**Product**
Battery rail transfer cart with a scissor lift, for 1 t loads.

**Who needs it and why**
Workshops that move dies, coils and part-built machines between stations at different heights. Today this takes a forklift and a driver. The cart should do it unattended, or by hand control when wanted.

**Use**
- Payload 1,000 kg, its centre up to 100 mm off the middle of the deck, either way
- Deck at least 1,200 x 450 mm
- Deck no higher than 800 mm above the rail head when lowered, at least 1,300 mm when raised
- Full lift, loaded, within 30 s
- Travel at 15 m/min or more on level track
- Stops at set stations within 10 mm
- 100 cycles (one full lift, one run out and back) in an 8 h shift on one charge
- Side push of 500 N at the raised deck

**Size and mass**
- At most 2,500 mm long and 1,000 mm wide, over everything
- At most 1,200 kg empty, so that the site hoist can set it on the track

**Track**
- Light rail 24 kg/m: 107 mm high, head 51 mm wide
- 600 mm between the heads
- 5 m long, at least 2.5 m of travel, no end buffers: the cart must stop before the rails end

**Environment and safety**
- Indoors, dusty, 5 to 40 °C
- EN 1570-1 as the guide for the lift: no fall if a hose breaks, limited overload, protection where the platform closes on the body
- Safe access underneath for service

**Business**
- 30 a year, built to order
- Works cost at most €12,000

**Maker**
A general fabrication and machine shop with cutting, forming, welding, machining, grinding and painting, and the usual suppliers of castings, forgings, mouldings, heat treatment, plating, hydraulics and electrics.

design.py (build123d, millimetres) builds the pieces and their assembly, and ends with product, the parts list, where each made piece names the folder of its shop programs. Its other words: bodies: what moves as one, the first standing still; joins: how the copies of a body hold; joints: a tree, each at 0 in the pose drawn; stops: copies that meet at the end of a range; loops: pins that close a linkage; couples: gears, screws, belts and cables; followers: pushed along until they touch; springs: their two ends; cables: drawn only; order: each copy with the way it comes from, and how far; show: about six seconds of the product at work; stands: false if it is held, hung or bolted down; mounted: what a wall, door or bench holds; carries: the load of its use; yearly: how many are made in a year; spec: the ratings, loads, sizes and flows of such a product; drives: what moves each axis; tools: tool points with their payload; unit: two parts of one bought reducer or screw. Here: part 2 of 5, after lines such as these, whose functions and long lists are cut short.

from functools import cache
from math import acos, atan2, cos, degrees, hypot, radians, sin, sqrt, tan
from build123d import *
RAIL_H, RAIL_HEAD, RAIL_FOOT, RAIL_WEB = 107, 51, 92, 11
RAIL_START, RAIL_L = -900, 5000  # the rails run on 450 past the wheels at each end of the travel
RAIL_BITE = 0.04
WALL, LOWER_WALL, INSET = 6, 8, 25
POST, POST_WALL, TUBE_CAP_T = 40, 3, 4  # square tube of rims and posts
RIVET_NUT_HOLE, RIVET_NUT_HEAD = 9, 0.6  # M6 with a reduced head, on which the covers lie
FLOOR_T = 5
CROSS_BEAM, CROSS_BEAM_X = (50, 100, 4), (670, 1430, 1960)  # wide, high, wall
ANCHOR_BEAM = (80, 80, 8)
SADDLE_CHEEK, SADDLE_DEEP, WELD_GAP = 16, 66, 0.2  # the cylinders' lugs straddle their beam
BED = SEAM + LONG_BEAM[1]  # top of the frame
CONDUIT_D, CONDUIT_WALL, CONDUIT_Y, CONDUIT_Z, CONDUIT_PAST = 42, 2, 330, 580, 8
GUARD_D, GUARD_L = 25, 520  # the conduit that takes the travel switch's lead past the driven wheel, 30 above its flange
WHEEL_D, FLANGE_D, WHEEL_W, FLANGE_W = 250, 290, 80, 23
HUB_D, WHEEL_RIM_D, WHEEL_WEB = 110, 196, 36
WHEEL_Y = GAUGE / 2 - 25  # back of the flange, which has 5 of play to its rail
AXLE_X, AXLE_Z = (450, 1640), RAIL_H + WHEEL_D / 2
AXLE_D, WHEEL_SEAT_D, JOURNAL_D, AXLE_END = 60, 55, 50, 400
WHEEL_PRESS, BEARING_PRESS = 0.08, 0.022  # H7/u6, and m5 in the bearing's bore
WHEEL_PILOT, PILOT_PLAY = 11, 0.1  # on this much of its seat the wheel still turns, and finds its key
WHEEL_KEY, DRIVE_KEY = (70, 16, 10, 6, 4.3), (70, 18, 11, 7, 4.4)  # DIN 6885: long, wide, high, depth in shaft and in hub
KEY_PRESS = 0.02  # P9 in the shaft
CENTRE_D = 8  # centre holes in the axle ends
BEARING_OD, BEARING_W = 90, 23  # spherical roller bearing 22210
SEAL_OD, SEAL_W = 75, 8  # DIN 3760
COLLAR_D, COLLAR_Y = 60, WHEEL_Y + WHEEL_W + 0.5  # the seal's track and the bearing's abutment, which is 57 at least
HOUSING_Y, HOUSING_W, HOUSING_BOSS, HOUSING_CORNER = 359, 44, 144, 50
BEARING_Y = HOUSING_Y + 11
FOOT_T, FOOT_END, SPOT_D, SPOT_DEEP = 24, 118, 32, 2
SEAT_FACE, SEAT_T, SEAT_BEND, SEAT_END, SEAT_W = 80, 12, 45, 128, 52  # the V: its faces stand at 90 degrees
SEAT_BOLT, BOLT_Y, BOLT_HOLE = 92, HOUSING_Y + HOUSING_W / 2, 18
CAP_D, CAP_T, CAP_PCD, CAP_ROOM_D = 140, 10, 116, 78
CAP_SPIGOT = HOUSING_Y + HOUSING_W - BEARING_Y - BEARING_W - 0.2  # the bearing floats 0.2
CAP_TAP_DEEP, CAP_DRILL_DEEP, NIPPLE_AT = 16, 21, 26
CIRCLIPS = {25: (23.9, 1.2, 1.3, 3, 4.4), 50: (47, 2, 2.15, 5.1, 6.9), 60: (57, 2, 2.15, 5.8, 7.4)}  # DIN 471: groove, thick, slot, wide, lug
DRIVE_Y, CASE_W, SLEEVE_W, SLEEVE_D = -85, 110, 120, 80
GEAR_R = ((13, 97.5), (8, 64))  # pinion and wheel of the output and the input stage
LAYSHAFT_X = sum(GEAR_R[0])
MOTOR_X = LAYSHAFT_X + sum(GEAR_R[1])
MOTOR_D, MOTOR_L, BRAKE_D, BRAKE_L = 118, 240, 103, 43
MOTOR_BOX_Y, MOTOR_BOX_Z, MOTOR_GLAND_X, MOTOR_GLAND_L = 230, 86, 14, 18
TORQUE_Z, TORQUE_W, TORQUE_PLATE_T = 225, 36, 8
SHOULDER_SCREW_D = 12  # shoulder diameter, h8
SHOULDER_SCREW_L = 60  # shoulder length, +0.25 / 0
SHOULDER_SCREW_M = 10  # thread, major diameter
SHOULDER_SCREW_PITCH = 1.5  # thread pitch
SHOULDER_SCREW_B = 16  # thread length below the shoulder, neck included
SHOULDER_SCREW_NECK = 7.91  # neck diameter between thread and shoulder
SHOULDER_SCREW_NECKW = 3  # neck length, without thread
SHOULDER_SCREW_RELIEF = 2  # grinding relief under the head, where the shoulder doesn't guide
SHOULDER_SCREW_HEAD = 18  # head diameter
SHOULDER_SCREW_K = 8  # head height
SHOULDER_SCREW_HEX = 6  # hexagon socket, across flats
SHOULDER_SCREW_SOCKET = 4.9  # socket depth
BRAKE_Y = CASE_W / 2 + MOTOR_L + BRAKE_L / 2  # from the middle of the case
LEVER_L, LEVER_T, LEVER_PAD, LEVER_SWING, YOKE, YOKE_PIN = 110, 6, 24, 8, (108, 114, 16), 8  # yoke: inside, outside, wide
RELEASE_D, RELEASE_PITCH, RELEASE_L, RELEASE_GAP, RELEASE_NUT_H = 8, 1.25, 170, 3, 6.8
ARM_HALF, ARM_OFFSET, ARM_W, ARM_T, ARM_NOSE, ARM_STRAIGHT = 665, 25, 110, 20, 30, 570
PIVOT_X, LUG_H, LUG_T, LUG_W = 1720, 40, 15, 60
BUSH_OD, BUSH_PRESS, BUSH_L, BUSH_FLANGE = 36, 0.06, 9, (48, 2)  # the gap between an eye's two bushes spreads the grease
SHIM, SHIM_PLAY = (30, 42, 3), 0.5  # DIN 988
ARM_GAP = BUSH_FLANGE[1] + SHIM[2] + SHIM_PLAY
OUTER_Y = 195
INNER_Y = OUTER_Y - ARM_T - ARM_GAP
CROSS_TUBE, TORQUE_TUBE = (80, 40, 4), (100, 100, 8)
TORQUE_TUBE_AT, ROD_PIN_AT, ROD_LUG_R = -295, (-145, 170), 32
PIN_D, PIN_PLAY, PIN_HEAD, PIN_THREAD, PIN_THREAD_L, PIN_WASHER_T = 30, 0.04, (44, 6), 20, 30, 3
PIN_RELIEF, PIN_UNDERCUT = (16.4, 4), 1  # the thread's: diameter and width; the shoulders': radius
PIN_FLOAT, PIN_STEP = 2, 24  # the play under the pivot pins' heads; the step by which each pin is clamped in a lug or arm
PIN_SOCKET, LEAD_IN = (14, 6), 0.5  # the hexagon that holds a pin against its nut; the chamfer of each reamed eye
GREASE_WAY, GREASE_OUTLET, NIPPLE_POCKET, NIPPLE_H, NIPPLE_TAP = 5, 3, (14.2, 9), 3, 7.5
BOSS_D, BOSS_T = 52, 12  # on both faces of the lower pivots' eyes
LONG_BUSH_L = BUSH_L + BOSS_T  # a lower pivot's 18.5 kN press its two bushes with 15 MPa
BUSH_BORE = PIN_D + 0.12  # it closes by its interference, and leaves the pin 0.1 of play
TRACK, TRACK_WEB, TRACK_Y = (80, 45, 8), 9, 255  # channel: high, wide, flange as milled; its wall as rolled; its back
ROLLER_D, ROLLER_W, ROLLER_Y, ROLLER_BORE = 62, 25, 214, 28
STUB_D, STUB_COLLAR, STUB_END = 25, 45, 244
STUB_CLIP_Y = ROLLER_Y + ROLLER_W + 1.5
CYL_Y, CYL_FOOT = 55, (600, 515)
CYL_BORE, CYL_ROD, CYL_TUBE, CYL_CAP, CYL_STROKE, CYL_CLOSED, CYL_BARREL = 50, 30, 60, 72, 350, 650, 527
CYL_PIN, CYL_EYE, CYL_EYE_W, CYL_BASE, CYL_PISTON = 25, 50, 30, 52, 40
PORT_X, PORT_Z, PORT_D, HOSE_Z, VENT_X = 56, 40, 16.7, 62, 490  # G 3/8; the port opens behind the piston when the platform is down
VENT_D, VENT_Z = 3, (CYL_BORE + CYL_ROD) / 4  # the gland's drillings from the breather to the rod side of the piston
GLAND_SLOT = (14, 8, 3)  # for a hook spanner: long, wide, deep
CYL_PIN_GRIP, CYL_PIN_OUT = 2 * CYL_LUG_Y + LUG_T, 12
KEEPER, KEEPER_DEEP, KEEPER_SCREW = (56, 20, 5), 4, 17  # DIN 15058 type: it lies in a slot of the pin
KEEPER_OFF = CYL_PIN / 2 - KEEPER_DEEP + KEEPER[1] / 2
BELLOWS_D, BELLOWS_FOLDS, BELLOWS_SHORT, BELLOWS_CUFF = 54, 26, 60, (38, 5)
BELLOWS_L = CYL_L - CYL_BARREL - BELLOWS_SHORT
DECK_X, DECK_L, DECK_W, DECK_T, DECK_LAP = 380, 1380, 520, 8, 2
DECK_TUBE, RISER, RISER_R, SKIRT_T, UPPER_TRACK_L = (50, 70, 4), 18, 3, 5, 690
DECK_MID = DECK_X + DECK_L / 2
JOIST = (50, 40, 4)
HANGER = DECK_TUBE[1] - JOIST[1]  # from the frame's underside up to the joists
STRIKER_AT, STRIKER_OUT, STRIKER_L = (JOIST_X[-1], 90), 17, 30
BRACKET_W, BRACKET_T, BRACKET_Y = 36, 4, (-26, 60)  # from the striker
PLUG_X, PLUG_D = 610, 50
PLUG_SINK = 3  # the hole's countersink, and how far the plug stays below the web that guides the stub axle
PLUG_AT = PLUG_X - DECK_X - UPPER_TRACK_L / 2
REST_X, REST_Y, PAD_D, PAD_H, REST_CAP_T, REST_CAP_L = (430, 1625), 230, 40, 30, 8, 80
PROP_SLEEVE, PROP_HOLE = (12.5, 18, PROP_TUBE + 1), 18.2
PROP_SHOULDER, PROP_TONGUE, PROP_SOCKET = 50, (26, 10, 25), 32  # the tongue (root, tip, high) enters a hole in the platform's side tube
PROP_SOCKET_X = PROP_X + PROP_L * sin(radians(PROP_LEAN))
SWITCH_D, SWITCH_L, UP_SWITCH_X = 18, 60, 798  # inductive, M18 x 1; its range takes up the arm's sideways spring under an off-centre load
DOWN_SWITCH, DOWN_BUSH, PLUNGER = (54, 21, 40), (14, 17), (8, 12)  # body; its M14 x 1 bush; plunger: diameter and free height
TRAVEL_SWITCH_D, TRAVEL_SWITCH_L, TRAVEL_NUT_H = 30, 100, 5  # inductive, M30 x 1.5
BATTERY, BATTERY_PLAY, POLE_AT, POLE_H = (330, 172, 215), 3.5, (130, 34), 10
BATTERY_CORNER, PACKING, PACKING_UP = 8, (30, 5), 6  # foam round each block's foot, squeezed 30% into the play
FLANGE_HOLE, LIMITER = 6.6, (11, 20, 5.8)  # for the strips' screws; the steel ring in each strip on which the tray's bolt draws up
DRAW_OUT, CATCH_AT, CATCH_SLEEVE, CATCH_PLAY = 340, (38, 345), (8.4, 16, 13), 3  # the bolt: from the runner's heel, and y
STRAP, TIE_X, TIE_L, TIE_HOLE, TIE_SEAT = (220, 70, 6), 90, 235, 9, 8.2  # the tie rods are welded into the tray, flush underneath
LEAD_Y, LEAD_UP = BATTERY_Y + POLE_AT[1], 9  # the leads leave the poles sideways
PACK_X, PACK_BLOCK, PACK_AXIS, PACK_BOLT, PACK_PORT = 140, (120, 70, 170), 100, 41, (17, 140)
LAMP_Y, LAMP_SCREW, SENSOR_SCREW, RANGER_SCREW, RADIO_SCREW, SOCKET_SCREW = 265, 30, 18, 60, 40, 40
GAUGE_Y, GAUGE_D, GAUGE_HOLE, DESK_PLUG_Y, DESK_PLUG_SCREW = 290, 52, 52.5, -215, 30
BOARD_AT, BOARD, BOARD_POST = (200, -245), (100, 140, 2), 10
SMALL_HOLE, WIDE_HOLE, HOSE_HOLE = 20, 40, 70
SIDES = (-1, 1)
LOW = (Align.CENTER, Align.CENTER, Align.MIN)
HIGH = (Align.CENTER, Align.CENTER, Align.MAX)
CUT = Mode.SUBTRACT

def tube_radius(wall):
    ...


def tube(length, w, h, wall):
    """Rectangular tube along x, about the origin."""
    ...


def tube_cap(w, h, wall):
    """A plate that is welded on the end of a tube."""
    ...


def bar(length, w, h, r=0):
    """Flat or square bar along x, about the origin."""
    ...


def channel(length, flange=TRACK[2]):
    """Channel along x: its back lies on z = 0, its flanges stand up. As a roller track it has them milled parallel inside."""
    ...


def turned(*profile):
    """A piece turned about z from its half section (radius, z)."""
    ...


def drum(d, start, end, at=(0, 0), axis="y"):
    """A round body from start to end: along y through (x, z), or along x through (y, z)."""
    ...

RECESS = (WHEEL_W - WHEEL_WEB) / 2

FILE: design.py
def wheel_recess():
    """The hollow on each side of the web, as cast: open at z = 0."""
    with BuildPart() as part:
        with BuildSketch(Plane.XZ) as section:
            Polygon((HUB_D / 2 - 1, -5), (WHEEL_RIM_D / 2 + 1, -5), (WHEEL_RIM_D / 2 - RECESS / 5, RECESS), (HUB_D / 2 + RECESS / 5, RECESS), align=None)
            fillet(section.vertices().group_by(Axis.Y)[-1], 8)
        revolve(axis=Axis.Z)
    return part.part


WHEEL_OUTLINE = [(FLANGE_D / 2 - 3, 0), (FLANGE_D / 2, 3), (FLANGE_D / 2, FLANGE_W - 8), (FLANGE_D / 2 - 4, FLANGE_W - 4), (WHEEL_D / 2 + 3, FLANGE_W - 1),
                 (WHEEL_D / 2, FLANGE_W + 1.5), (WHEEL_D / 2, WHEEL_W - 3), (WHEEL_D / 2 - 3, WHEEL_W)]


def make_wheel():
    bore = WHEEL_SEAT_D / 2
    with BuildPart() as part:
        add(turned((bore + 1, 0), *WHEEL_OUTLINE, (bore + 1, WHEEL_W), (bore, WHEEL_W - 1), (bore, 1)))
        with Locations(Pos(0, 0, 0), Pos(0, 0, WHEEL_W) * Rot(180, 0, 0)):
            add(wheel_recess(), mode=CUT)
        Box(bore + WHEEL_KEY[4], WHEEL_KEY[1], WHEEL_W, align=(Align.MIN, Align.CENTER, Align.MIN), mode=CUT)
    return part.part


def groove(d, start, shaft=None):
    """Half section of a circlip groove that begins at start."""
    floor, _, slot, *_ = CIRCLIPS[d]
    r = (shaft or d) / 2
    return [(r, start), (floor / 2, start), (floor / 2, start + slot), (r, start + slot)]


AXLE_SEAT_R, AXLE_JOURNAL_R = (WHEEL_SEAT_D + WHEEL_PRESS) / 2, (JOURNAL_D + BEARING_PRESS) / 2
PILOT_R, PILOT_Y = (WHEEL_SEAT_D - PILOT_PLAY) / 2, COLLAR_Y - WHEEL_PILOT
AXLE_HALF = [(AXLE_D / 2, WHEEL_Y - 0.5), (AXLE_D / 2 - 0.5, WHEEL_Y), (AXLE_SEAT_R, WHEEL_Y), (AXLE_SEAT_R, PILOT_Y - 1), (PILOT_R, PILOT_Y),
             (PILOT_R, COLLAR_Y - 0.5), (PILOT_R - 0.5, COLLAR_Y), (AXLE_JOURNAL_R, COLLAR_Y),
             *groove(JOURNAL_D, BEARING_Y + BEARING_W, 2 * AXLE_JOURNAL_R), (AXLE_JOURNAL_R, AXLE_END - 1), (AXLE_JOURNAL_R - 1, AXLE_END)]
CENTRE_DEEP = CENTRE_D / 2 / tan(radians(30))
DRIVE_CLIP_Y = (DRIVE_Y - SLEEVE_W / 2 - CIRCLIPS[AXLE_D][2], DRIVE_Y + SLEEVE_W / 2)


def keyway(key, z, d):
    with BuildPart() as part:
        with BuildSketch(Plane((d / 2 - key[3], 0, z), x_dir=(0, 0, 1), z_dir=(1, 0, 0))):
            SlotOverall(key[0] + 0.2, key[1] - KEY_PRESS)
        extrude(amount=key[2])
    return part.part


def make_idle_axle():
    half = [*AXLE_HALF, (CENTRE_D / 2, AXLE_END), (0, AXLE_END - CENTRE_DEEP)]
    with BuildPart() as part:
        add(turned(*[(r, -z) for r, z in reversed(half)], *half))
        for side in SIDES:
            add(keyway(WHEEL_KEY, side * (WHEEL_Y + WHEEL_W / 2), WHEEL_SEAT_D), mode=CUT)
    return part.part


def make_drive_axle():
    with BuildPart() as part:
        add(make_idle_axle())
        add(keyway(DRIVE_KEY, DRIVE_Y, AXLE_D), mode=CUT)
        for start in DRIVE_CLIP_Y:
            add(turned(*groove(AXLE_D, start, AXLE_D + 2)), mode=CUT)
    return part.part


COLLAR_L = BEARING_Y - COLLAR_Y


def make_seal_collar():
    """It follows the wheel on to the journal; the seal's lip slides over its outer end."""
    bore, r = JOURNAL_D / 2, COLLAR_D / 2
    return turned((bore + 0.5, 0), (r - 0.5, 0), (r, 0.5), (r, COLLAR_L - 2), (r - 1, COLLAR_L), (bore + 0.5, COLLAR_L), (bore, COLLAR_L - 0.5), (bore, 0.5))


def housing_outline():
    """About the axle, with its seating faces square to x and y."""
    face, under = SEAT_FACE, SEAT_FACE - FOOT_T
    with BuildSketch() as outline:
        Polygon((under, -FOOT_END), (face, -FOOT_END), (face, face), (-FOOT_END, face), (-FOOT_END, under), (0, under), (0, 0), (under, 0), align=None)
        Circle(HOUSING_BOSS / 2)
        fillet(outline.vertices().sort_by_distance((face, face, 0))[0], HOUSING_CORNER)
        fillet([v for v in outline.vertices() if abs(hypot(v.X, v.Y) - HOUSING_BOSS / 2) < 0.01 and min(abs(v.X - under), abs(v.Y - under)) < 0.01], 10)
    return outline.sketch


def make_corner_housing():
    shoulder = BEARING_Y - HOUSING_Y
    with BuildPart() as part:
        extrude(housing_outline(), amount=HOUSING_W)
        add(turned((0, 0), (SEAL_OD / 2 + 1, 0), (SEAL_OD / 2, 1), (SEAL_OD / 2, shoulder), (BEARING_OD / 2, shoulder), (BEARING_OD / 2, HOUSING_W - 1),
                   (BEARING_OD / 2 + 1, HOUSING_W), (0, HOUSING_W)), mode=CUT)
        with Locations((0, 0, HOUSING_W)), PolarLocations(CAP_PCD / 2, 4, 45):
            Hole(8 / 2, CAP_TAP_DEEP)  # M8
            Hole(6.8 / 2, CAP_DRILL_DEEP - 1.2)
        under = SEAT_FACE - FOOT_T
        with Locations(Plane((under, -SEAT_BOLT, HOUSING_W / 2), z_dir=(-1, 0, 0)), Plane((-SEAT_BOLT, under, HOUSING_W / 2), z_dir=(0, -1, 0))):
            CounterBoreHole(BOLT_HOLE / 2, SPOT_D / 2, SPOT_DEEP, FOOT_T)
    return part.part


CAP_SPIGOT_R = BEARING_OD / 2 - 0.04


def make_bearing_cover():
    """Its face on the housing lies on z = 0."""
    with BuildPart() as part:
        add(turned((0, 1), (CAP_ROOM_D / 2, 1), (CAP_ROOM_D / 2, -CAP_SPIGOT), (CAP_SPIGOT_R - 1, -CAP_SPIGOT), (CAP_SPIGOT_R, 1 - CAP_SPIGOT), (CAP_SPIGOT_R, 0),
                   (CAP_D / 2, 0), (CAP_D / 2, CAP_T - 2), (CAP_D / 2 - 2, CAP_T), (0, CAP_T)))
        with PolarLocations(CAP_PCD / 2, 4, 45):
            Hole(9 / 2)
        with PolarLocations(NIPPLE_AT, 1, 225):
            Hole(8 / 2)  # M8 x 1
    return part.part


# ---------------------------------------------------------------- scissor
def tangent(point, centre, r, hand):
    """Where a line from the point touches the circle; hand 1 keeps the circle on its left."""
    a = atan2(point[1] - centre[1], point[0] - centre[0]) + hand * acos(r / hypot(point[0] - centre[0], point[1] - centre[1]))
    return centre[0] + r * cos(a), centre[1] + r * sin(a)


def lug(foot_w, high, r, hole, thick):
    """An eye about the origin, on a foot at y = -high."""
    corner = (foot_w / 2, -high)
    touch = tangent(corner, (0, 0), r, 1)
    with BuildPart() as part:
        with BuildSketch():
            Polygon((-corner[0], corner[1]), corner, touch, (-touch[0], touch[1]), align=None)
            Circle(r)
            Circle(hole / 2, mode=CUT)
        extrude(amount=thick)
    return part.part


def eye(d, thick):
    """What is taken out of a plate for a reamed eye, with a lead-in at both mouths."""
    r = d / 2
    return turned((0, 0), (r + LEAD_IN, 0), (r, LEAD_IN), (r, thick - LEAD_IN), (r + LEAD_IN, thick), (0, thick))


def pin_lug(foot_w, high, r, hole):
    with BuildPart() as part:
        add(lug(foot_w, high, r, hole, LUG_T))
        add(eye(hole, LUG_T), mode=CUT)
    return part.part


ARM_ENDS = ((-ARM_HALF, -ARM_OFFSET), (ARM_HALF, ARM_OFFSET))


def arm(lower_hole, centre_hole, upper_hole):
    heel = (ARM_STRAIGHT, -ARM_W / 2)
    half = [heel, tangent(heel, ARM_ENDS[1], ARM_NOSE, 1), ARM_ENDS[1], (ARM_HALF, ARM_W / 2)]
    with BuildPart() as part:
        with BuildSketch():
            Polygon(*half, *[(-x, -y) for x, y in half], align=None)
            with Locations(*ARM_ENDS):
                Circle(ARM_NOSE)
        extrude(amount=ARM_T)
        for at, d in ((ARM_ENDS[0], lower_hole), ((0, 0), centre_hole), (ARM_ENDS[1], upper_hole)):
            with Locations(at):
                add(eye(d, ARM_T), mode=CUT)
    return part.part


def make_outer_arm():
    return arm(PIN_D, BUSH_OD, BUSH_OD)


def make_inner_arm():
    return arm(BUSH_OD, PIN_STEP, PIN_D)


def make_pivot_boss():
    with BuildPart() as part:
        Cylinder(BOSS_D / 2, BOSS_T, align=LOW)
        add(eye(BUSH_OD, BOSS_T), mode=CUT)
    return part.part


def make_outer_cross_tube():
    return tube(2 * OUTER_Y - ARM_T, *CROSS_TUBE)


def make_inner_cross_tube():
    return tube(2 * INNER_Y - ARM_T, *CROSS_TUBE)


def make_torque_tube():
    return tube(2 * INNER_Y - ARM_T, *TORQUE_TUBE)


KEEPER_SCREWS, ROD_KEEPER_TURN = [(side * KEEPER_SCREW, -KEEPER_OFF) for side in SIDES], -40


def make_rod_lug():
    """In the inner arms' coordinates; it wraps two faces of the torque tube."""
    half = TORQUE_TUBE[0] / 2
    back, front = (TORQUE_TUBE_AT - half + 12, half), (TORQUE_TUBE_AT + half, 12 - half)
    toe, heel = (front[0] + 12, front[1]), (back[0], half + 12)
    with BuildPart() as part:
        with BuildSketch():
            Polygon(back, (front[0], half), front, toe, tangent(toe, ROD_PIN_AT, ROD_LUG_R, 1), tangent(heel, ROD_PIN_AT, ROD_LUG_R, -1), heel, align=None)
            with Locations(ROD_PIN_AT):
                Circle(ROD_LUG_R)
        extrude(amount=LUG_T)
        with Locations(ROD_PIN_AT):
            add(eye(CYL_PIN, LUG_T), mode=CUT)
        with Locations(Location(ROD_PIN_AT, ROD_KEEPER_TURN)), Locations(*KEEPER_SCREWS):
            Hole(6 / 2)  # M6
    return part.part


def make_pivot_lug():
    return pin_lug(LUG_W, LUG_H, LUG_W / 2, PIN_D)


def make_base_lug():
    return pin_lug(LUG_W, LUG_H, LUG_W / 2, PIN_STEP)


def make_foot_lug():
    wide, high = ANCHOR_BEAM[0] + 2 * SADDLE_CHEEK, CYL_FOOT[1] - BED
    with BuildPart() as part:
        add(pin_lug(wide, high, 28, CYL_PIN))
        with BuildSketch(), Locations((0, -high)):
            Rectangle(wide, SADDLE_DEEP, align=(Align.CENTER, Align.MAX))
            RectangleRounded(ANCHOR_BEAM[0] + 2 * WELD_GAP, ANCHOR_BEAM[1], tube_radius(ANCHOR_BEAM[2]), align=(Align.CENTER, Align.MAX), mode=CUT)
        extrude(amount=LUG_T)
        with Locations(*KEEPER_SCREWS):
            Hole(6 / 2)  # M6
    return part.part


def make_keeper_plate():
    """Its origin is the pin's axis."""
    with BuildPart() as part:
        with BuildSketch():
            with Locations((0, -KEEPER_OFF)):
                RectangleRounded(*KEEPER[:2], 3)
        extrude(amount=KEEPER[2])
        with Locations(*KEEPER_SCREWS):
            Hole(6.6 / 2)
    return part.part


PIN_R = (PIN_D - PIN_PLAY) / 2
STEP_R = (PIN_STEP - PIN_PLAY) / 2
# each scissor pin: from its head to its shoulder, the thickness that its nut clamps, and from its head to the middle of the bushed eye
PIVOT_PIN = (PIN_FLOAT + LUG_T + 2 * ARM_GAP + ARM_T, LUG_T, PIN_FLOAT + LUG_T + ARM_GAP + ARM_T / 2)
BASE_PIN = (PIVOT_PIN[0] + 2 * BOSS_T, LUG_T, PIVOT_PIN[2] + BOSS_T)
CENTRE_PIN = (2 * ARM_GAP + ARM_T, ARM_T, ARM_GAP + ARM_T / 2)
STEP_SHORT = 3  # the step ends inside its seat, so that the washer lies on the thread
CYL_PIN_R, KEEPER_PLAY, SLOT_CORNER = (CYL_PIN - PIN_PLAY) / 2, 0.3, 0.5
KEEPER_SLOT = KEEPER[2] + 2 * KEEPER_PLAY


def greased_pin(grip, clamped, outlet):
    """The head's underside lies on z = 0. A key in the head holds the pin while its nut is tightened to 140 N m. That clamps the inner lug
    or arm against the shoulder, which then holds 140 N m against the 40 of the bushes, and leaves the fork unbent."""
    (head, high), (relief, wide), (pocket, sunk), r, neck = PIN_HEAD, PIN_RELIEF, NIPPLE_POCKET, PIN_THREAD / 2, grip + clamped - STEP_SHORT
    end = grip + clamped + PIN_THREAD_L
    with BuildPart() as part:
        with BuildSketch(Plane.XZ) as section:
            with BuildLine():
                Polyline((0, -high), (head / 2 - 1.5, -high), (head / 2, 1.5 - high), (head / 2, 0), (PIN_R, 0), (PIN_R, grip - 0.5), (PIN_R - 0.5, grip),
                         (STEP_R, grip), (STEP_R, neck - 0.5), (STEP_R - 0.5, neck), (relief / 2, neck), (relief / 2, neck + wide), (r, neck + wide), (r, end - 2), (r - 2, end), (0, end), close=True)
            make_face()
            fillet(section.vertices().filter_by_position(Axis.X, relief / 2 - 0.1, relief / 2 + 0.1).filter_by_position(Axis.Y, neck, neck + wide), PIN_UNDERCUT)
            with Locations((PIN_R, PIN_UNDERCUT), (STEP_R, grip + PIN_UNDERCUT)):
                Circle(PIN_UNDERCUT, mode=CUT)
        revolve(axis=Axis.Z)
        with BuildSketch(Plane.XY.offset(-high)):
            RegularPolygon(PIN_SOCKET[0] / 2, 6, major_radius=False)
        extrude(amount=PIN_SOCKET[1], mode=CUT)
        with Locations(Plane((0, 0, -high), z_dir=(0, 0, -1))):
            CounterBoreHole(6 / 2, pocket / 2, sunk, sunk + NIPPLE_TAP)  # M6
            Hole(GREASE_WAY / 2, high + outlet + GREASE_OUTLET)
        with Locations(Plane((0, 0, outlet), z_dir=(1, 0, 0))):
            Cylinder(GREASE_OUTLET / 2, PIN_D, align=LOW, mode=CUT)
    return part.part


def make_pivot_pin():
    return greased_pin(*PIVOT_PIN)


def make_base_pin():
    return greased_pin(*BASE_PIN)


def make_centre_pin():
    return greased_pin(*CENTRE_PIN)


def make_cylinder_pin():
    """The outer lug's face lies on z = 0."""
    with BuildPart() as part:
        add(turned((0, -CYL_PIN_GRIP), (CYL_PIN_R - 1, -CYL_PIN_GRIP), (CYL_PIN_R, 1 - CYL_PIN_GRIP), (CYL_PIN_R, CYL_PIN_OUT - 1), (CYL_PIN_R - 1, CYL_PIN_OUT), (0, CYL_PIN_OUT)))
        with BuildSketch(Plane.YZ), Locations((KEEPER_PLAY - KEEPER_OFF, KEEPER[2] / 2)):
            RectangleRounded(KEEPER[1], KEEPER_SLOT, SLOT_CORNER)
        extrude(amount=CYL_PIN, both=True, mode=CUT)
    return part.part


def bush(long):
    """The chamfer of its flange leads the eye into its fork."""
    r, outer, (flange, thick) = BUSH_BORE / 2, (BUSH_OD + BUSH_PRESS) / 2, BUSH_FLANGE
    return turned((r + 0.5, -thick), (flange / 2 - 1, -thick), (flange / 2, 1 - thick), (flange / 2, 0), (outer, 0), (outer, long - 0.5), (outer - 0.5, long), (r + 0.5, long), (r, long - 0.5), (r, 0.5 - thick))


def make_pivot_bush():
    return bush(BUSH_L)


def make_long_bush():
    return bush(LONG_BUSH_L)


STUB_R = (STUB_D - PIN_PLAY) / 2


def stub_axle(arm_y):
    """z runs outward from the arm's outer face."""
    face = arm_y + ARM_T / 2
    collar, end = ROLLER_Y - 0.5 - face, STUB_END - face
    return turned((0, 2 - ARM_T), (PIN_R - 1, 2 - ARM_T), (PIN_R, 3 - ARM_T), (PIN_R, 0), (STUB_COLLAR / 2, 0), (STUB_COLLAR / 2, collar - 1), (STUB_COLLAR / 2 - 1, collar),
                  (STUB_R, collar), *groove(STUB_D, STUB_CLIP_Y - face, 2 * STUB_R), (STUB_R, end - 0.5), (STUB_R - 0.5, end), (0, end))


def make_upper_stub_axle():
    return stub_axle(INNER_Y)


def make_lower_stub_axle():
    return stub_axle(OUTER_Y)


def make_roller():
    r, bore = ROLLER_D / 2, ROLLER_BORE / 2
    return turned((bore + 0.5, 0), (r - 1, 0), (r, 1), (r, ROLLER_W - 1), (r - 1, ROLLER_W), (bore + 0.5, ROLLER_W), (bore, ROLLER_W - 0.5), (bore, 0.5))


# ---------------------------------------------------------------- platform
def make_deck_plate():
    with BuildPart() as part:
        with BuildSketch():
            RectangleRounded(DECK_L + 2 * DECK_LAP, DECK_W + 2 * DECK_LAP, 3)
        extrude(amount=DECK_T)
    return part.part


def make_long_riser():
    return bar(DECK_L, RISER, RISER, RISER_R)


def make_cross_riser():
    return bar(DECK_W - 2 * RISER, RISER, RISER, RISER_R)


SIDE_TUBE_X = DECK_MID + (DECK_TUBE[0] - TUBE_CAP_T) / 2


def make_deck_side_tube():
    with BuildPart() as part:
        add(tube(DECK_L - DECK_TUBE[0] - TUBE_CAP_T, *DECK_TUBE))
        with Locations(Plane((PROP_SOCKET_X - SIDE_TUBE_X, 0, -DECK_TUBE[1] / 2), z_dir=(0, 0, -1))):
            Hole(PROP_SOCKET / 2, 2 * DECK_TUBE[2])  # the prop's socket
    return part.part


def make_deck_tube_cap():
    return tube_cap(*DECK_TUBE)


def make_deck_front_tube():
    return tube(2 * TRACK_Y, *DECK_TUBE)


def make_deck_joist():
    return tube(2 * (TRACK_Y - DECK_TUBE[0]), *JOIST)


def make_deck_lug():
    return pin_lug(LUG_W, LUG_H + HANGER, LUG_W / 2, PIN_STEP)


def make_striker_bracket():
    """Its origin is under the striker; the leg stands toward -x."""
    (back, tip), t = BRACKET_Y, BRACKET_T
    with BuildPart() as part:
        with BuildSketch(Plane.XZ) as section:
            Polygon((back, 0), (tip, 0), (tip, t), (back + t, t), (back + t, HANGER), (back, HANGER), align=None)
            fillet(section.vertices().sort_by_distance((back, 0, 0))[0], 2 * t)
            fillet(section.vertices().sort_by_distance((back + t, t, 0))[0], t)
        extrude(amount=BRACKET_W / 2, both=True)
        Hole(8 / 2)  # M8
    return part.part


def make_near_skirt():
    """y runs up from the frame's underside."""
    step, end = DECK_X + UPPER_TRACK_L, DECK_X + DECK_L
    with BuildPart() as part:
        with BuildSketch():
            Polygon((DECK_X, -TRACK[0]), (step, -TRACK[0]), (step, 0), (end, 0), (end, DECK_TUBE[1]), (DECK_X, DECK_TUBE[1]), align=None)
        extrude(amount=SKIRT_T)
    return part.part


def make_far_skirt():
    with BuildPart() as part:
        add(make_near_skirt())
        with Locations((PLUG_X, -LUG_H)):
            Hole(PLUG_D / 2)  # to look at the roller
    return part.part


def make_near_track():
    return channel(UPPER_TRACK_L)


def make_far_track():
    with BuildPart() as part:
        add(channel(UPPER_TRACK_L))
        with Locations((PLUG_AT, 0, TRACK_WEB)):
            CounterSinkHole(PLUG_D / 2, PLUG_D / 2 + PLUG_SINK, counter_sink_angle=90)
    return part.part


# ---------------------------------------------------------------- bought: standard parts
HEXAGON = {6: (10, 4, 5.2), 8: (13, 5.3, 6.8), 10: (16, 6.4, 8.4), 12: (18, 7.5, 10.8), 16: (24, 10, 14.8), 20: (30, 12.5, 18)}  # across flats, head, nut


def hexagon(flats, high, bore=0):
    corner = flats / sqrt(3)
    edge = min(0.8 * (corner - flats / 2), high / 4)
    with BuildPart() as part:
        with BuildSketch():
            RegularPolygon(flats / 2, 6, major_radius=False)
        extrude(amount=high)
        add(turned((bore / 2, 0), (flats / 2 - 0.01, 0), (corner + 0.01, edge), (corner + 0.01, high - edge), (flats / 2 - 0.01, high), (bore / 2, high)), mode=Mode.INTERSECT)
    return part.part


def shank(d, length):
    return turned((0, 0), (d / 2, 0), (d / 2, min(0.6, 0.12 * d) - length), (d / 2 - min(0.6, 0.12 * d), -length), (0, -length))


def hex_bolt(d, length):
    with BuildPart() as part:
        add(hexagon(*HEXAGON[d][:2]))
        add(shank(d, length))
    return part.part


def nut(d):
    return hexagon(HEXAGON[d][0], HEXAGON[d][2], d)


def lock_nut(d):
    """With a nylon insert in its crown."""
    flats, _, high = HEXAGON[d]
    with BuildPart() as part:
        add(nut(d))
        add(turned((d / 2, high), (0.47 * flats, high), (0.47 * flats, high + 0.18 * d), (0.4 * flats, high + 0.3 * d), (d / 2, high + 0.3 * d)))
    return part.part


def ring(bore, outside, high):
    return turned((bore / 2, 0), (outside / 2, 0), (outside / 2, high), (bore / 2, high))


def make_shoulder_screw_screw():
    down = (Align.CENTER, Align.CENTER, Align.MAX)
    with BuildPart() as screw:
        with Locations((0, 0, SHOULDER_SCREW_L + SHOULDER_SCREW_K)):
            Cylinder(SHOULDER_SCREW_HEAD / 2, SHOULDER_SCREW_K, align=down)
        chamfer(screw.edges().group_by(Axis.Z)[-1], 0.04 * SHOULDER_SCREW_HEAD)
        with BuildSketch(Plane.XY.offset(SHOULDER_SCREW_L + SHOULDER_SCREW_K)):
            RegularPolygon(SHOULDER_SCREW_HEX / 2, 6, major_radius=False)
        extrude(amount=-SHOULDER_SCREW_SOCKET, mode=Mode.SUBTRACT)
        with Locations((0, 0, SHOULDER_SCREW_L)):
            Cylinder(0.47 * SHOULDER_SCREW_D, SHOULDER_SCREW_RELIEF, align=down)
        with Locations((0, 0, SHOULDER_SCREW_L - SHOULDER_SCREW_RELIEF)):
            Cylinder(SHOULDER_SCREW_D / 2, SHOULDER_SCREW_L - SHOULDER_SCREW_RELIEF, align=down)  # the ground shoulder
        chamfer(screw.edges().group_by(Axis.Z)[0], 0.03 * SHOULDER_SCREW_D)
        Cylinder(SHOULDER_SCREW_NECK / 2, SHOULDER_SCREW_NECKW, align=down)
        with Locations((0, 0, -SHOULDER_SCREW_NECKW)):
            Cylinder(SHOULDER_SCREW_M / 2, SHOULDER_SCREW_B - SHOULDER_SCREW_NECKW, align=down)  # the thread, at its major diameter
        chamfer(screw.edges().group_by(Axis.Z)[0], 0.6 * SHOULDER_SCREW_PITCH)
    return screw.part


def pan_screw(d, length):
    head, high = {3: (5.6, 2.4), 5: (9.5, 3.7)}[d]
    with BuildPart() as part:
        add(turned((0, 0), (head / 2, 0), (head / 2, 0.45 * high), (0.3 * head, high), (0, high)))
        add(shank(d, length))
        with Locations(Pos(0, 0, high), Pos(0, 0, high) * Rot(0, 0, 90)):
            Box(0.5 * head, 0.1 * head, high / 2, align=HIGH, mode=CUT)
    return part.part


def socket_screw(d, length, key, head):
    """head: its half section."""
    with BuildPart() as part:
        add(turned(*head))
        add(shank(d, length))
        with BuildSketch(Plane.XY.offset(max(z for _, z in head))):
            RegularPolygon(key / 2, 6, major_radius=False)
        extrude(amount=-0.35 * d, mode=CUT)
    return part.part


def button_screw(d, length):
    head, high, key = {4: (7.6, 2.2, 2.5), 6: (10.5, 3.3, 4)}[d]
    return socket_screw(d, length, key, [(0, 0), *[(across * head / 2, up * high) for across, up in ((1, 0), (1, 0.15), (0.9, 0.42), (0.69, 0.76), (0.46, 1))], (0, high)])


def make_striker():
    with BuildPart() as part:
        add(shank(8, STRIKER_L))
        with BuildSketch():
            RegularPolygon(2, 6, major_radius=False)
        extrude(amount=-4, mode=CUT)
    return part.part


def circlip(d):
    floor, thick, _, wide, ear = CIRCLIPS[d]
    r = floor / 2
    with BuildPart() as part:
        with BuildSketch():
            with Locations((0, 0.2 * wide)):
                Circle(r + 0.8 * wide)
            with Locations((0, -r)):
                Rectangle(3.4 * ear, 2 * ear)
            Circle(r + ear, mode=Mode.INTERSECT)
            Circle(r, mode=CUT)
            Rectangle(0.9 * ear, r + 2 * ear, align=(Align.CENTER, Align.MAX), mode=CUT)
            with Locations(*[(side * ear, -sqrt((r + ear / 2) ** 2 - ear**2)) for side in SIDES]):
                Circle(ear / 5, mode=CUT)
        extrude(amount=thick)
    return part.part


def parallel_key(key):
    with BuildPart() as part:
        with BuildSketch():
            SlotOverall(key[0], key[1])
        extrude(amount=key[2])
        chamfer(part.edges().filter_by(Axis.Z, reverse=True), 0.5)
    return part.part


def grommet(hole, thick):
    """The panel lies from z = 0 to thick."""
    r, lip = hole / 2, min(3, 0.075 * hole)
    return turned((r - 3, -2), (r + lip - 1, -2), (r + lip, 0), (r, 0), (r, thick), (r + lip, thick), (r + lip - 1, thick + 2), (r - 3, thick + 2))


def make_housing_bolt(): return hex_bolt(16, 60)
def make_housing_washer(): return ring(17, 30, 3)
def make_housing_nut(): return lock_nut(16)
def make_cover_bolt(): return hex_bolt(8, 20)
def make_keeper_bolt(): return hex_bolt(6, 16)
def make_striker_nut(): return nut(8)
def make_tie_rod(): return shank(8, TIE_L)
def make_battery_nut(): return lock_nut(8)
def make_tray_bolt(): return hex_bolt(10, 30)
def make_limiter(): return ring(LIMITER[0], LIMITER[1] + 0.08, LIMITER[2])
def make_slide_screw(): return socket_screw(5, 16, 3, [(0, 0), (5.6, 0), (2.5, -3.1), (0, -3.1)])
def make_catch_bolt(): return hex_bolt(8, 20)
def make_catch_sleeve(): return ring(*CATCH_SLEEVE)
def make_release_bolt(): return hex_bolt(RELEASE_D, RELEASE_L)
def make_release_nut(): return nut(RELEASE_D)
def make_pivot_shim(): return ring(*SHIM)
def make_tray_washer(): return ring(10.5, 20, 2)
def make_pack_bolt(): return hex_bolt(10, 20)
def make_torque_nut(): return lock_nut(10)
def make_prop_bolt(): return hex_bolt(12, 60)
def make_prop_sleeve(): return ring(*PROP_SLEEVE)
def make_twelve_nut(): return lock_nut(12)
def make_pin_washer(): return ring(21, 37, PIN_WASHER_T)
def make_pin_nut(): return lock_nut(PIN_THREAD)
def make_switch_nut(): return hexagon(24, 4, SWITCH_D)
def make_travel_switch_nut(): return hexagon(36, TRAVEL_NUT_H, TRAVEL_SWITCH_D)
def make_gauge_nut(): return ring(GAUGE_D, GAUGE_D + 10, 12)
def make_down_switch_nut(): return hexagon(17, 3, DOWN_BUSH[0])
def make_roller_shim(): return ring(25, 35, 1)
def make_roller_bush(): return turned((12.5, 0), (13.6, 0), (14.03, 1), (14.03, ROLLER_W - 1), (13.6, ROLLER_W), (12.5, ROLLER_W))
def make_small_circlip(): return circlip(25)

def make_journal_circlip(): return circlip(JOURNAL_D)
def make_drive_circlip(): return circlip(AXLE_D)
def make_wheel_key(): return parallel_key(WHEEL_KEY)
def make_drive_key(): return parallel_key(DRIVE_KEY)
def make_lid_screw(): return button_screw(6, 20)
def make_desk_screw(): return button_screw(6, 12)
def make_door_screw(): return button_screw(6, 12)
def make_isolator_screw(): return button_screw(4, 16)
def make_hatch_screw(): return socket_screw(6, 12, 4, [(0, 0), (6.72, 0), (3, -3.72), (0, -3.72)])
def make_unit_screw(): return button_screw(4, 12)
def make_shelf_screw(): return pan_screw(5, 10)
def make_board_screw(): return pan_screw(3, 6)
def make_wall_grommet(): return grommet(SMALL_HOLE, WALL)
def make_hose_grommet(): return grommet(HOSE_HOLE, WALL)
def make_floor_grommet(): return grommet(SMALL_HOLE, FLOOR_T)
def make_wide_grommet(): return grommet(WIDE_HOLE, FLOOR_T)


def make_rivet_nut():
    """Drawn before its neck is folded."""
    return turned((3.6, RIVET_NUT_HEAD), (4.95, RIVET_NUT_HEAD), (4.95, 0), (RIVET_NUT_HOLE / 2, 0), (RIVET_NUT_HOLE / 2, -13.5), (4.1, -13.9), (3, -13.9), (3, -7.4), (3.6, -7.4))


def make_pin_nipple():
    with BuildPart() as part:
        add(hexagon(7, NIPPLE_H))
        add(shank(6, 6))
        add(turned((0, 1), (2.5, NIPPLE_H), (0, NIPPLE_H)), mode=CUT)
    return part.part


def make_pole_cap():
    """It grips the pole; the lead leaves toward +x."""
    with BuildPart() as part:
        add(turned((9.8, 0), (13, 0), (13, POLE_H + 4), (11, POLE_H + 6), (0, POLE_H + 6), (0, POLE_H), (9.8, POLE_H)))
        add(drum(8.6, 0, 14, (0, LEAD_UP), "x"), mode=CUT)
    return part.part


def edge_bush(d):
    """The conduit's end lies on z = 0."""
    r = d / 2 - CONDUIT_WALL + 0.1  # it grips the bore
    return turned((r - 2, -12), (r - 0.5, -12), (r, -10), (r, 0), (r + 3, 0), (r + 3, 3), (r - 0.5, 3), (r - 2, 1))


def make_conduit_bush(): return edge_bush(CONDUIT_D)
def make_small_conduit_bush(): return edge_bush(GUARD_D)


def make_track_plug():
    """A cup that is pushed in from outside; its flange bears on z = 0."""
    r, long = PLUG_D / 2 + 0.1, SKIRT_T + TRACK_WEB - PLUG_SINK  # it grips the bore
    return turned((0, long), (r - 1, long), (r, long - 2), (r, 0), (r + 4, 0), (r + 4, -1.5), (r - 3, -1.5), (r - 3, long - 2.5), (0, long - 2.5))


def make_rest_pad():
    with BuildPart() as part:
        add(turned((0, 0), (PAD_D / 2, 0), (PAD_D / 2, PAD_H - 3), (PAD_D / 2 - 3, PAD_H), (0, PAD_H)))
        add(shank(8, 20))
    return part.part


def make_grease_nipple():
    with BuildPart() as part:
        add(hexagon(9, 3))
        add(shank(8, 5.5))
        add(turned((0, 3), (3, 3), (2.45, 4.4), (2.45, 5.8), (3.25, 6.8), (3.25, 7.9), (1.6, 10.5), (0, 10.5)))
    return part.part


def make_board_post():
    with BuildPart() as part:
        add(hexagon(5.5, BOARD_POST))
        add(shank(3, 6))
        with Locations((0, 0, BOARD_POST)):
            Hole(3 / 2, 6)
    return part.part


def make_rail():
    head, foot, web = RAIL_HEAD / 2, RAIL_FOOT / 2, RAIL_WEB / 2
    half = [(foot, 0), (foot, 8), (web, 18), (web, RAIL_H - 32), (head, RAIL_H - 26), (head, RAIL_H + RAIL_BITE)]
    with BuildPart() as part:
        with BuildSketch(Plane.YZ) as section:
            Polygon(*half, *[(-y, z) for y, z in reversed(half)], align=None)
            fillet(section.vertices().group_by(Axis.Y)[-1], 13)
            fillet([v for v in section.vertices() if abs(abs(v.X) - web) < 0.01], 8)
        extrude(amount=RAIL_L)
    return part.part


def make_bearing_outer_ring():
    with BuildPart() as part:
        Cylinder(BEARING_OD / 2, BEARING_W, align=LOW)
        chamfer(part.edges().filter_by(GeomType.CIRCLE), 1)
        with Locations((0, 0, BEARING_W / 2)):
            Sphere(41, mode=CUT)  # the raceway
    return part.part


def make_bearing_inner_ring():
    bore, mid = JOURNAL_D / 2, BEARING_W / 2
    with BuildPart() as part:
        add(turned((bore + 1, 0), (30, 0), (31.5, mid - 1), (37, mid - 1), (37, mid + 1), (31.5, mid + 1), (30, BEARING_W), (bore + 1, BEARING_W), (bore, BEARING_W - 1), (bore, 1)))
        for side in SIDES:  # two rows of rollers
            with PolarLocations(35.1, 16, 5 * side), Locations(Location((0, 0, mid + side * 5.8), (0, -side * 9, 0))):
                Cylinder(5.2, 8)
    return part.part


def make_shaft_seal():
    """Its open side faces +z."""
    r, out = COLLAR_D / 2 - 0.2, SEAL_OD / 2 + 0.15  # lip and rubber coat press
    return turned((r + 1.5, 0), (out - 0.6, 0), (out, 0.8), (out, SEAL_W), (out - 2, SEAL_W), (out - 2, 2.2), (r + 2.6, 2.2), (r + 2.8, SEAL_W - 0.4), (r + 1.8, SEAL_W - 0.4), (r, SEAL_W - 2.2), (r + 1.5, 2.2))


# ---------------------------------------------------------------- bought: brake gearmotor, about the axle and the middle of its case
LAY, MOT = (LAYSHAFT_X, 0), (MOTOR_X, 0)
CASE_HALF = CASE_W / 2
MOTOR_END = CASE_HALF + MOTOR_L
TORQUE_AT = (CROSS_BEAM_X[2] - AXLE_X[1], TORQUE_Z - AXLE_Z)


def case_outline(less):
    big, small = GEAR_R[0][1] + 12 - less, 70 - less
    a = acos((big - small) / MOTOR_X)
    with BuildSketch() as outline:
        Polygon(*[(x + r * cos(a), side * r * sin(a)) for x, r, side in ((0, big, -1), (MOTOR_X, small, -1), (MOTOR_X, small, 1), (0, big, 1))], align=None)
        Circle(big)
        with Locations(MOT):
            Circle(small)
    return outline.sketch


def make_reducer_case():
    with BuildPart() as part:
        extrude(Plane.XZ * case_outline(0), amount=CASE_HALF, both=True)
        fillet(part.edges().filter_by(Axis.Y, reverse=True), 6)
        with Locations(((MOTOR_X + TORQUE_AT[0]) / 2, 0, TORQUE_AT[1])):
            Box(TORQUE_AT[0] - MOTOR_X, 20, 44)  # the torque lug
        add(drum(50, -12, 12, TORQUE_AT))
        add(drum(24, -TORQUE_W / 2, TORQUE_W / 2, TORQUE_AT))
        add(drum(SLEEVE_D + 40, -CASE_HALF - 3, CASE_HALF + 3))
        extrude(Plane.XZ * case_outline(8), amount=CASE_HALF - 14, both=True, mode=CUT)
        add(drum(SLEEVE_D + 0.1, -CASE_W, CASE_W), mode=CUT)
        add(drum(20.1, 4 - CASE_HALF, CASE_HALF - 4, LAY), mode=CUT)
        add(drum(20.1, 0, CASE_W, MOT), mode=CUT)
        add(drum(12.2, -CASE_W, CASE_W, TORQUE_AT), mode=CUT)
    return part.part


def make_reducer_output():
    with BuildPart() as part:
        add(drum(SLEEVE_D, -SLEEVE_W / 2, SLEEVE_W / 2))
        add(drum(2 * GEAR_R[0][1] - 0.2, -38, 2))
        add(drum(SLEEVE_D + 10, 14.1 - CASE_HALF, CASE_HALF - 14.1))
        add(drum(AXLE_D + 0.04, -SLEEVE_W, SLEEVE_W), mode=CUT)
        Box(DRIVE_KEY[1], SLEEVE_W, AXLE_D / 2 + DRIVE_KEY[4], align=LOW, mode=CUT)
    return part.part


def make_reducer_layshaft():
    with BuildPart() as part:
        add(drum(20, 4.1 - CASE_HALF, CASE_HALF - 4.1, LAY))
        add(drum(2 * GEAR_R[0][0] - 0.2, -40, 4, LAY))
        add(drum(2 * GEAR_R[1][1] - 0.2, 12, 34, LAY))
    return part.part


def make_motor_stator():
    with BuildPart() as part:
        add(drum(MOTOR_D, CASE_HALF, MOTOR_END, MOT))
        add(drum(MOTOR_D + 8, CASE_HALF, CASE_HALF + 22, MOT))  # end shields
        add(drum(MOTOR_D + 8, MOTOR_END - 45, MOTOR_END, MOT))
        with Locations((MOTOR_X, MOTOR_BOX_Y - 35, MOTOR_BOX_Z - 8)):
            Box(64, 70, 50)  # terminal box
        for side in SIDES:  # its glands
            add(drum(20, MOTOR_BOX_Y, MOTOR_BOX_Y + MOTOR_GLAND_L, (MOTOR_X + side * MOTOR_GLAND_X, MOTOR_BOX_Z)))
        add(drum(76, CASE_HALF + 16, MOTOR_END - 16, MOT), mode=CUT)
        add(drum(20.1, CASE_HALF, MOTOR_END, MOT), mode=CUT)
    return part.part


def make_motor_rotor():
    with BuildPart() as part:
        add(drum(2 * GEAR_R[1][0] - 0.2, 10, 40, MOT))  # the pinion is cut on the shaft
        add(drum(20, 38, MOTOR_END, MOT))
        add(drum(28, CASE_HALF + 16.1, MOTOR_END - 16.1, MOT))
        add(drum(74, CASE_HALF + 35, MOTOR_END - 75, MOT))  # armature
        add(drum(48, MOTOR_END - 62, MOTOR_END - 28, MOT))  # commutator
        add(drum(14, MOTOR_END, MOTOR_END + 25, MOT))
    return part.part


def make_brake_body():
    with BuildPart() as part:
        add(drum(BRAKE_D, MOTOR_END, MOTOR_END + BRAKE_L, MOT))
        with Locations(*[(MOTOR_X, BRAKE_Y, side * BRAKE_D / 2) for side in SIDES]):
            Cylinder(YOKE_PIN / 2 + 0.05, 2 * YOKE_PIN, mode=CUT)  # for the lever's pins
        add(drum(82, MOTOR_END, MOTOR_END + 7.3, MOT), mode=CUT)
        add(drum(31, MOTOR_END, MOTOR_END + BRAKE_L, MOT), mode=CUT)
    return part.part


def make_brake_lever():
    """The hand release: a yoke on two upright pins, and a flat arm toward the rear. The brake's springs hold it back."""
    inside, outside, wide = YOKE
    with BuildPart() as part:
        with Locations((MOTOR_X, BRAKE_Y)):
            Cylinder(outside / 2, wide, rotation=(90, 0, 0))
            Box(LEVER_L, LEVER_T, wide, align=(Align.MIN, Align.CENTER, Align.CENTER))
            Cylinder(inside / 2, wide, rotation=(90, 0, 0), mode=CUT)
            with Locations((-YOKE_PIN, 0)):
                Box(outside, wide, outside, align=(Align.MAX, Align.CENTER, Align.CENTER), mode=CUT)
            with Locations((LEVER_L, 0)):
                Cylinder(LEVER_PAD / 2, LEVER_T, rotation=(90, 0, 0))
            with Locations(*[(0, 0, side * BRAKE_D / 2) for side in SIDES]):
                Cylinder(YOKE_PIN / 2, outside - BRAKE_D + 2)
    return part.part


def make_brake_disc():
    with BuildPart() as part:
        add(drum(79, MOTOR_END + 0.1, MOTOR_END + 7.1, MOT))
        add(drum(30, MOTOR_END + 0.1, MOTOR_END + 20, MOT))
        add(drum(14, MOTOR_END, MOTOR_END + 25, MOT), mode=CUT)
    return part.part


# ---------------------------------------------------------------- bought: hydraulics
def cylinder_eye(x, way):
    with BuildPart() as part:
        add(drum(CYL_EYE, -CYL_EYE_W / 2, CYL_EYE_W / 2, (x, 0)))
        with Locations((x + way * 19, 0)):
            Box(38, CYL_EYE_W, 0.8 * CYL_EYE)
        add(drum(CYL_PIN + 0.1, -CYL_EYE_W, CYL_EYE_W, (x, 0)), mode=CUT)
    return part.part


def make_cylinder_barrel():
    """The foot pin lies along y through the origin; the rod points to +x."""
    with BuildPart() as part:
        add(drum(CYL_TUBE, 38, CYL_BARREL - 20, axis="x"))
        add(drum(CYL_CAP, CYL_BARREL - 62, CYL_BARREL, axis="x"))  # the screwed gland
        chamfer(part.edges().filter_by(GeomType.CIRCLE).filter_by(lambda e: e.radius > CYL_TUBE / 2 + 1), 3)
        with Locations(Plane.YZ.offset(CYL_BARREL)), PolarLocations(CYL_CAP / 2, 4, 45):
            Box(2 * GLAND_SLOT[2], GLAND_SLOT[1], GLAND_SLOT[0], align=HIGH, mode=CUT)
        add(drum(BELLOWS_CUFF[0], CYL_BARREL, CYL_BARREL + BELLOWS_CUFF[1], axis="x"))  # the bellows' seat
        add(cylinder_eye(0, 1))
        with Locations((PORT_X, 0)):
            Cylinder(13, PORT_Z, align=LOW)
        with Locations((VENT_X, 0)):
            Cylinder(6, PORT_Z + 4, align=LOW)  # breather
        add(drum(CYL_BORE, CYL_BASE, CYL_BASE + CYL_PISTON + CYL_STROKE, axis="x"), mode=CUT)
        add(drum(CYL_ROD + 0.1, CYL_BASE, CYL_CLOSED, axis="x"), mode=CUT)
        add(drum(VENT_D, CYL_BASE, VENT_X + VENT_D, (0, VENT_Z), "x"), mode=CUT)
        with Locations((VENT_X, 0, VENT_Z)):
            Cylinder(VENT_D / 2, PORT_Z, align=LOW, mode=CUT)
        with Locations((PORT_X, 0, PORT_Z)):
            Hole(PORT_D / 2, 12)
            Hole(3, PORT_Z)
    return part.part


def make_cylinder_rod():
    """Drawn closed."""
    with BuildPart() as part:
        add(drum(CYL_BORE - 0.1, CYL_BASE, CYL_BASE + CYL_PISTON, axis="x"))
        add(drum(CYL_ROD, CYL_BASE, CYL_CLOSED - 30, axis="x"))
        add(cylinder_eye(CYL_CLOSED, -1))
    return part.part


def make_rod_bellows():
    seat, long = BELLOWS_CUFF
    pitch, r = (BELLOWS_L - 2 * long) / BELLOWS_FOLDS, BELLOWS_D / 2
    outside = [(r - (6 if k % 2 == 0 else 0), long + k * pitch / 2) for k in range(2 * BELLOWS_FOLDS + 1)]
    cuff = CYL_ROD / 2 - 0.2  # it grips the rod
    return turned((seat / 2, 0), (r - 6, 0), *outside, (r - 6, BELLOWS_L), (cuff, BELLOWS_L), (cuff, BELLOWS_L - 2), (r - 8, BELLOWS_L - 2), *[(a - 2, z) for a, z in reversed(outside)])


def make_burst_valve():
    """Screwed down into the port; the hose leaves toward -x."""
    high = HOSE_Z - PORT_Z
    with BuildPart() as part:
        add(hexagon(22, 10))
        add(shank(PORT_D, 10))
        Cylinder(9, high + 9, align=LOW)
        add(drum(17, -40, 0, (0, high), "x"))
        with Locations((0, 0, -10)):
            Cylinder(3, high + 13, align=LOW, mode=CUT)
        add(drum(6, -40, 0, (0, high), "x"), mode=CUT)
    return part.part


PACK_STUDS, PACK_PILOT, PACK_VALVE_X = [(x, -150) for x in (-15, 15)], 80, -25
PACK_FILLER_Y = 120  # filler, sight glass and drain face the hatch
PACK_TIES = [(side * 49, PACK_AXIS) for side in SIDES]
PACK_STUD_Z, PACK_VALVE_Z, PACK_NOSE = PACK_AXIS + 71, PACK_BLOCK[2] + 55, PACK_BLOCK[0] / 2 + 35


def make_pack_block():
    with BuildPart() as part:
        Box(*PACK_BLOCK, align=LOW)
        for side in SIDES:
            add(drum(20, 0, PACK_NOSE, (side * PACK_PORT[0], PACK_PORT[1]), "x"))  # G 3/8 hose unions
        with Locations((35, 0, PACK_BLOCK[2])):
            add(hexagon(22, 18))  # relief valve
        with Locations(*[(side * PACK_BOLT, 0) for side in SIDES]):
            Hole(10 / 2, 20)
        for side in SIDES:  # pilots and screws of motor and tank
            add(drum(PACK_PILOT, side * (PACK_BLOCK[1] / 2 - 8), side * PACK_BLOCK[1], (0, PACK_AXIS)), mode=CUT)
            for point in PACK_TIES:
                add(drum(6, side * (PACK_BLOCK[1] / 2 - 16), side * PACK_BLOCK[1], point), mode=CUT)
        with Locations((PACK_VALVE_X, 0, PACK_BLOCK[2])):
            Hole(20 / 2, 18)
    return part.part


def make_pack_motor():
    start = -PACK_BLOCK[1] / 2
    with BuildPart() as part:
        add(drum(114, start - 190, start, (0, PACK_AXIS)))
        fillet(part.faces().sort_by(Axis.Y)[0].edges(), 12)
        add(drum(PACK_PILOT, start, start + 8, (0, PACK_AXIS)))
        for point in PACK_TIES:
            add(drum(6, start, start + 12, point))
        with Locations(*PACK_STUDS), Locations((0, 0, PACK_AXIS)):
            Cylinder(4, PACK_STUD_Z - PACK_AXIS, align=LOW)
    return part.part


def make_pack_tank():
    start = PACK_BLOCK[1] / 2
    with BuildPart() as part:
        add(drum(170, start + 15, start + 260, (0, PACK_AXIS)))
        fillet(part.edges().filter_by(GeomType.CIRCLE), 15)
        add(drum(116, start, start + 20, (0, PACK_AXIS)))
        add(drum(PACK_PILOT, start - 8, start, (0, PACK_AXIS)))
        for point in PACK_TIES:
            add(drum(6, start - 12, start, point))
        with Locations(Location((0, PACK_FILLER_Y, PACK_AXIS), (0, -35, 0))):
            Cylinder(20, 115, align=LOW)  # filler and breather
        add(drum(24, -90, 0, (PACK_FILLER_Y, PACK_AXIS + 20), "x"))  # sight glass
        add(drum(16, -70, 0, (PACK_FILLER_Y, PACK_AXIS - 68), "x"))  # drain plug
    return part.part


def make_pack_valve():
    with BuildPart() as part:
        with Locations((PACK_VALVE_X, 0, PACK_BLOCK[2])):
            add(hexagon(24, 8))
            add(shank(20, 14))
            with Locations((0, 0, 8)):
                Box(36, 36, PACK_VALVE_Z - PACK_BLOCK[2] - 8, align=LOW)  # coil
    return part.part


# ---------------------------------------------------------------- bought: electrics
def make_battery():
    with BuildPart() as part:
        Box(*BATTERY, align=LOW)
        fillet(part.edges().filter_by(Axis.Z), BATTERY_CORNER)
        with Locations(*[(side * POLE_AT[0], POLE_AT[1], BATTERY[2]) for side in SIDES]):
            Cylinder(10, POLE_H, align=LOW)
    return part.part


def make_battery_packing():
    with BuildPart() as part:
        with BuildSketch():
            RectangleRounded(BATTERY[0] + 2 * PACKING[1], BATTERY[1] + 2 * PACKING[1], BATTERY_CORNER + PACKING[1])
            RectangleRounded(*BATTERY[:2], BATTERY_CORNER, mode=CUT)
        extrude(amount=PACKING[0])
    return part.part


def wall_unit(w, h, deep, screw, r=3, tapped=7.5):
    """A body on an end wall: z out of the wall, y up; two M4 screws come from inside, into metal threads."""
    with BuildPart() as part:
        with BuildSketch():
            RectangleRounded(w, h, r)
        extrude(amount=deep)
        with Locations((0, -screw), (0, screw)):
            Hole(4 / 2, tapped)
    return part.part


def make_lamp_base():
    return wall_unit(46, 90, 9, LAMP_SCREW, 6)


def make_lamp_lens():
    with BuildPart() as part:
        for z, w, h in ((9, 42, 78), (28, 38, 72), (44, 26, 46)):
            with BuildSketch(Plane.XY.offset(z)):
                RectangleRounded(w, h, 6)
        loft(ruled=True)
    return part.part


def make_obstacle_sensor():
    with BuildPart() as part:
        add(wall_unit(64, 56, 10, SENSOR_SCREW))
        with Locations((0, 0, 10)):
            Box(58, 52, 62, align=LOW)
        with Locations((0, 0, 72)):
            Box(52, 46, 14, align=HIGH, mode=CUT)  # the window lies back in a hood
    return part.part


RANGER_SIZE = (44, 184, 28)


def make_rangefinder():
    with BuildPart() as part:
        add(wall_unit(*RANGER_SIZE, RANGER_SCREW))
        with Locations((0, 45, RANGER_SIZE[2])):
            Hole(9, 2)  # the lens
    return part.part


RANGER_PLUG_H, RANGER_PLUG_OUT = 26, 18
RANGER_KNOB = (42, 31)  # above the body, and out from the wall
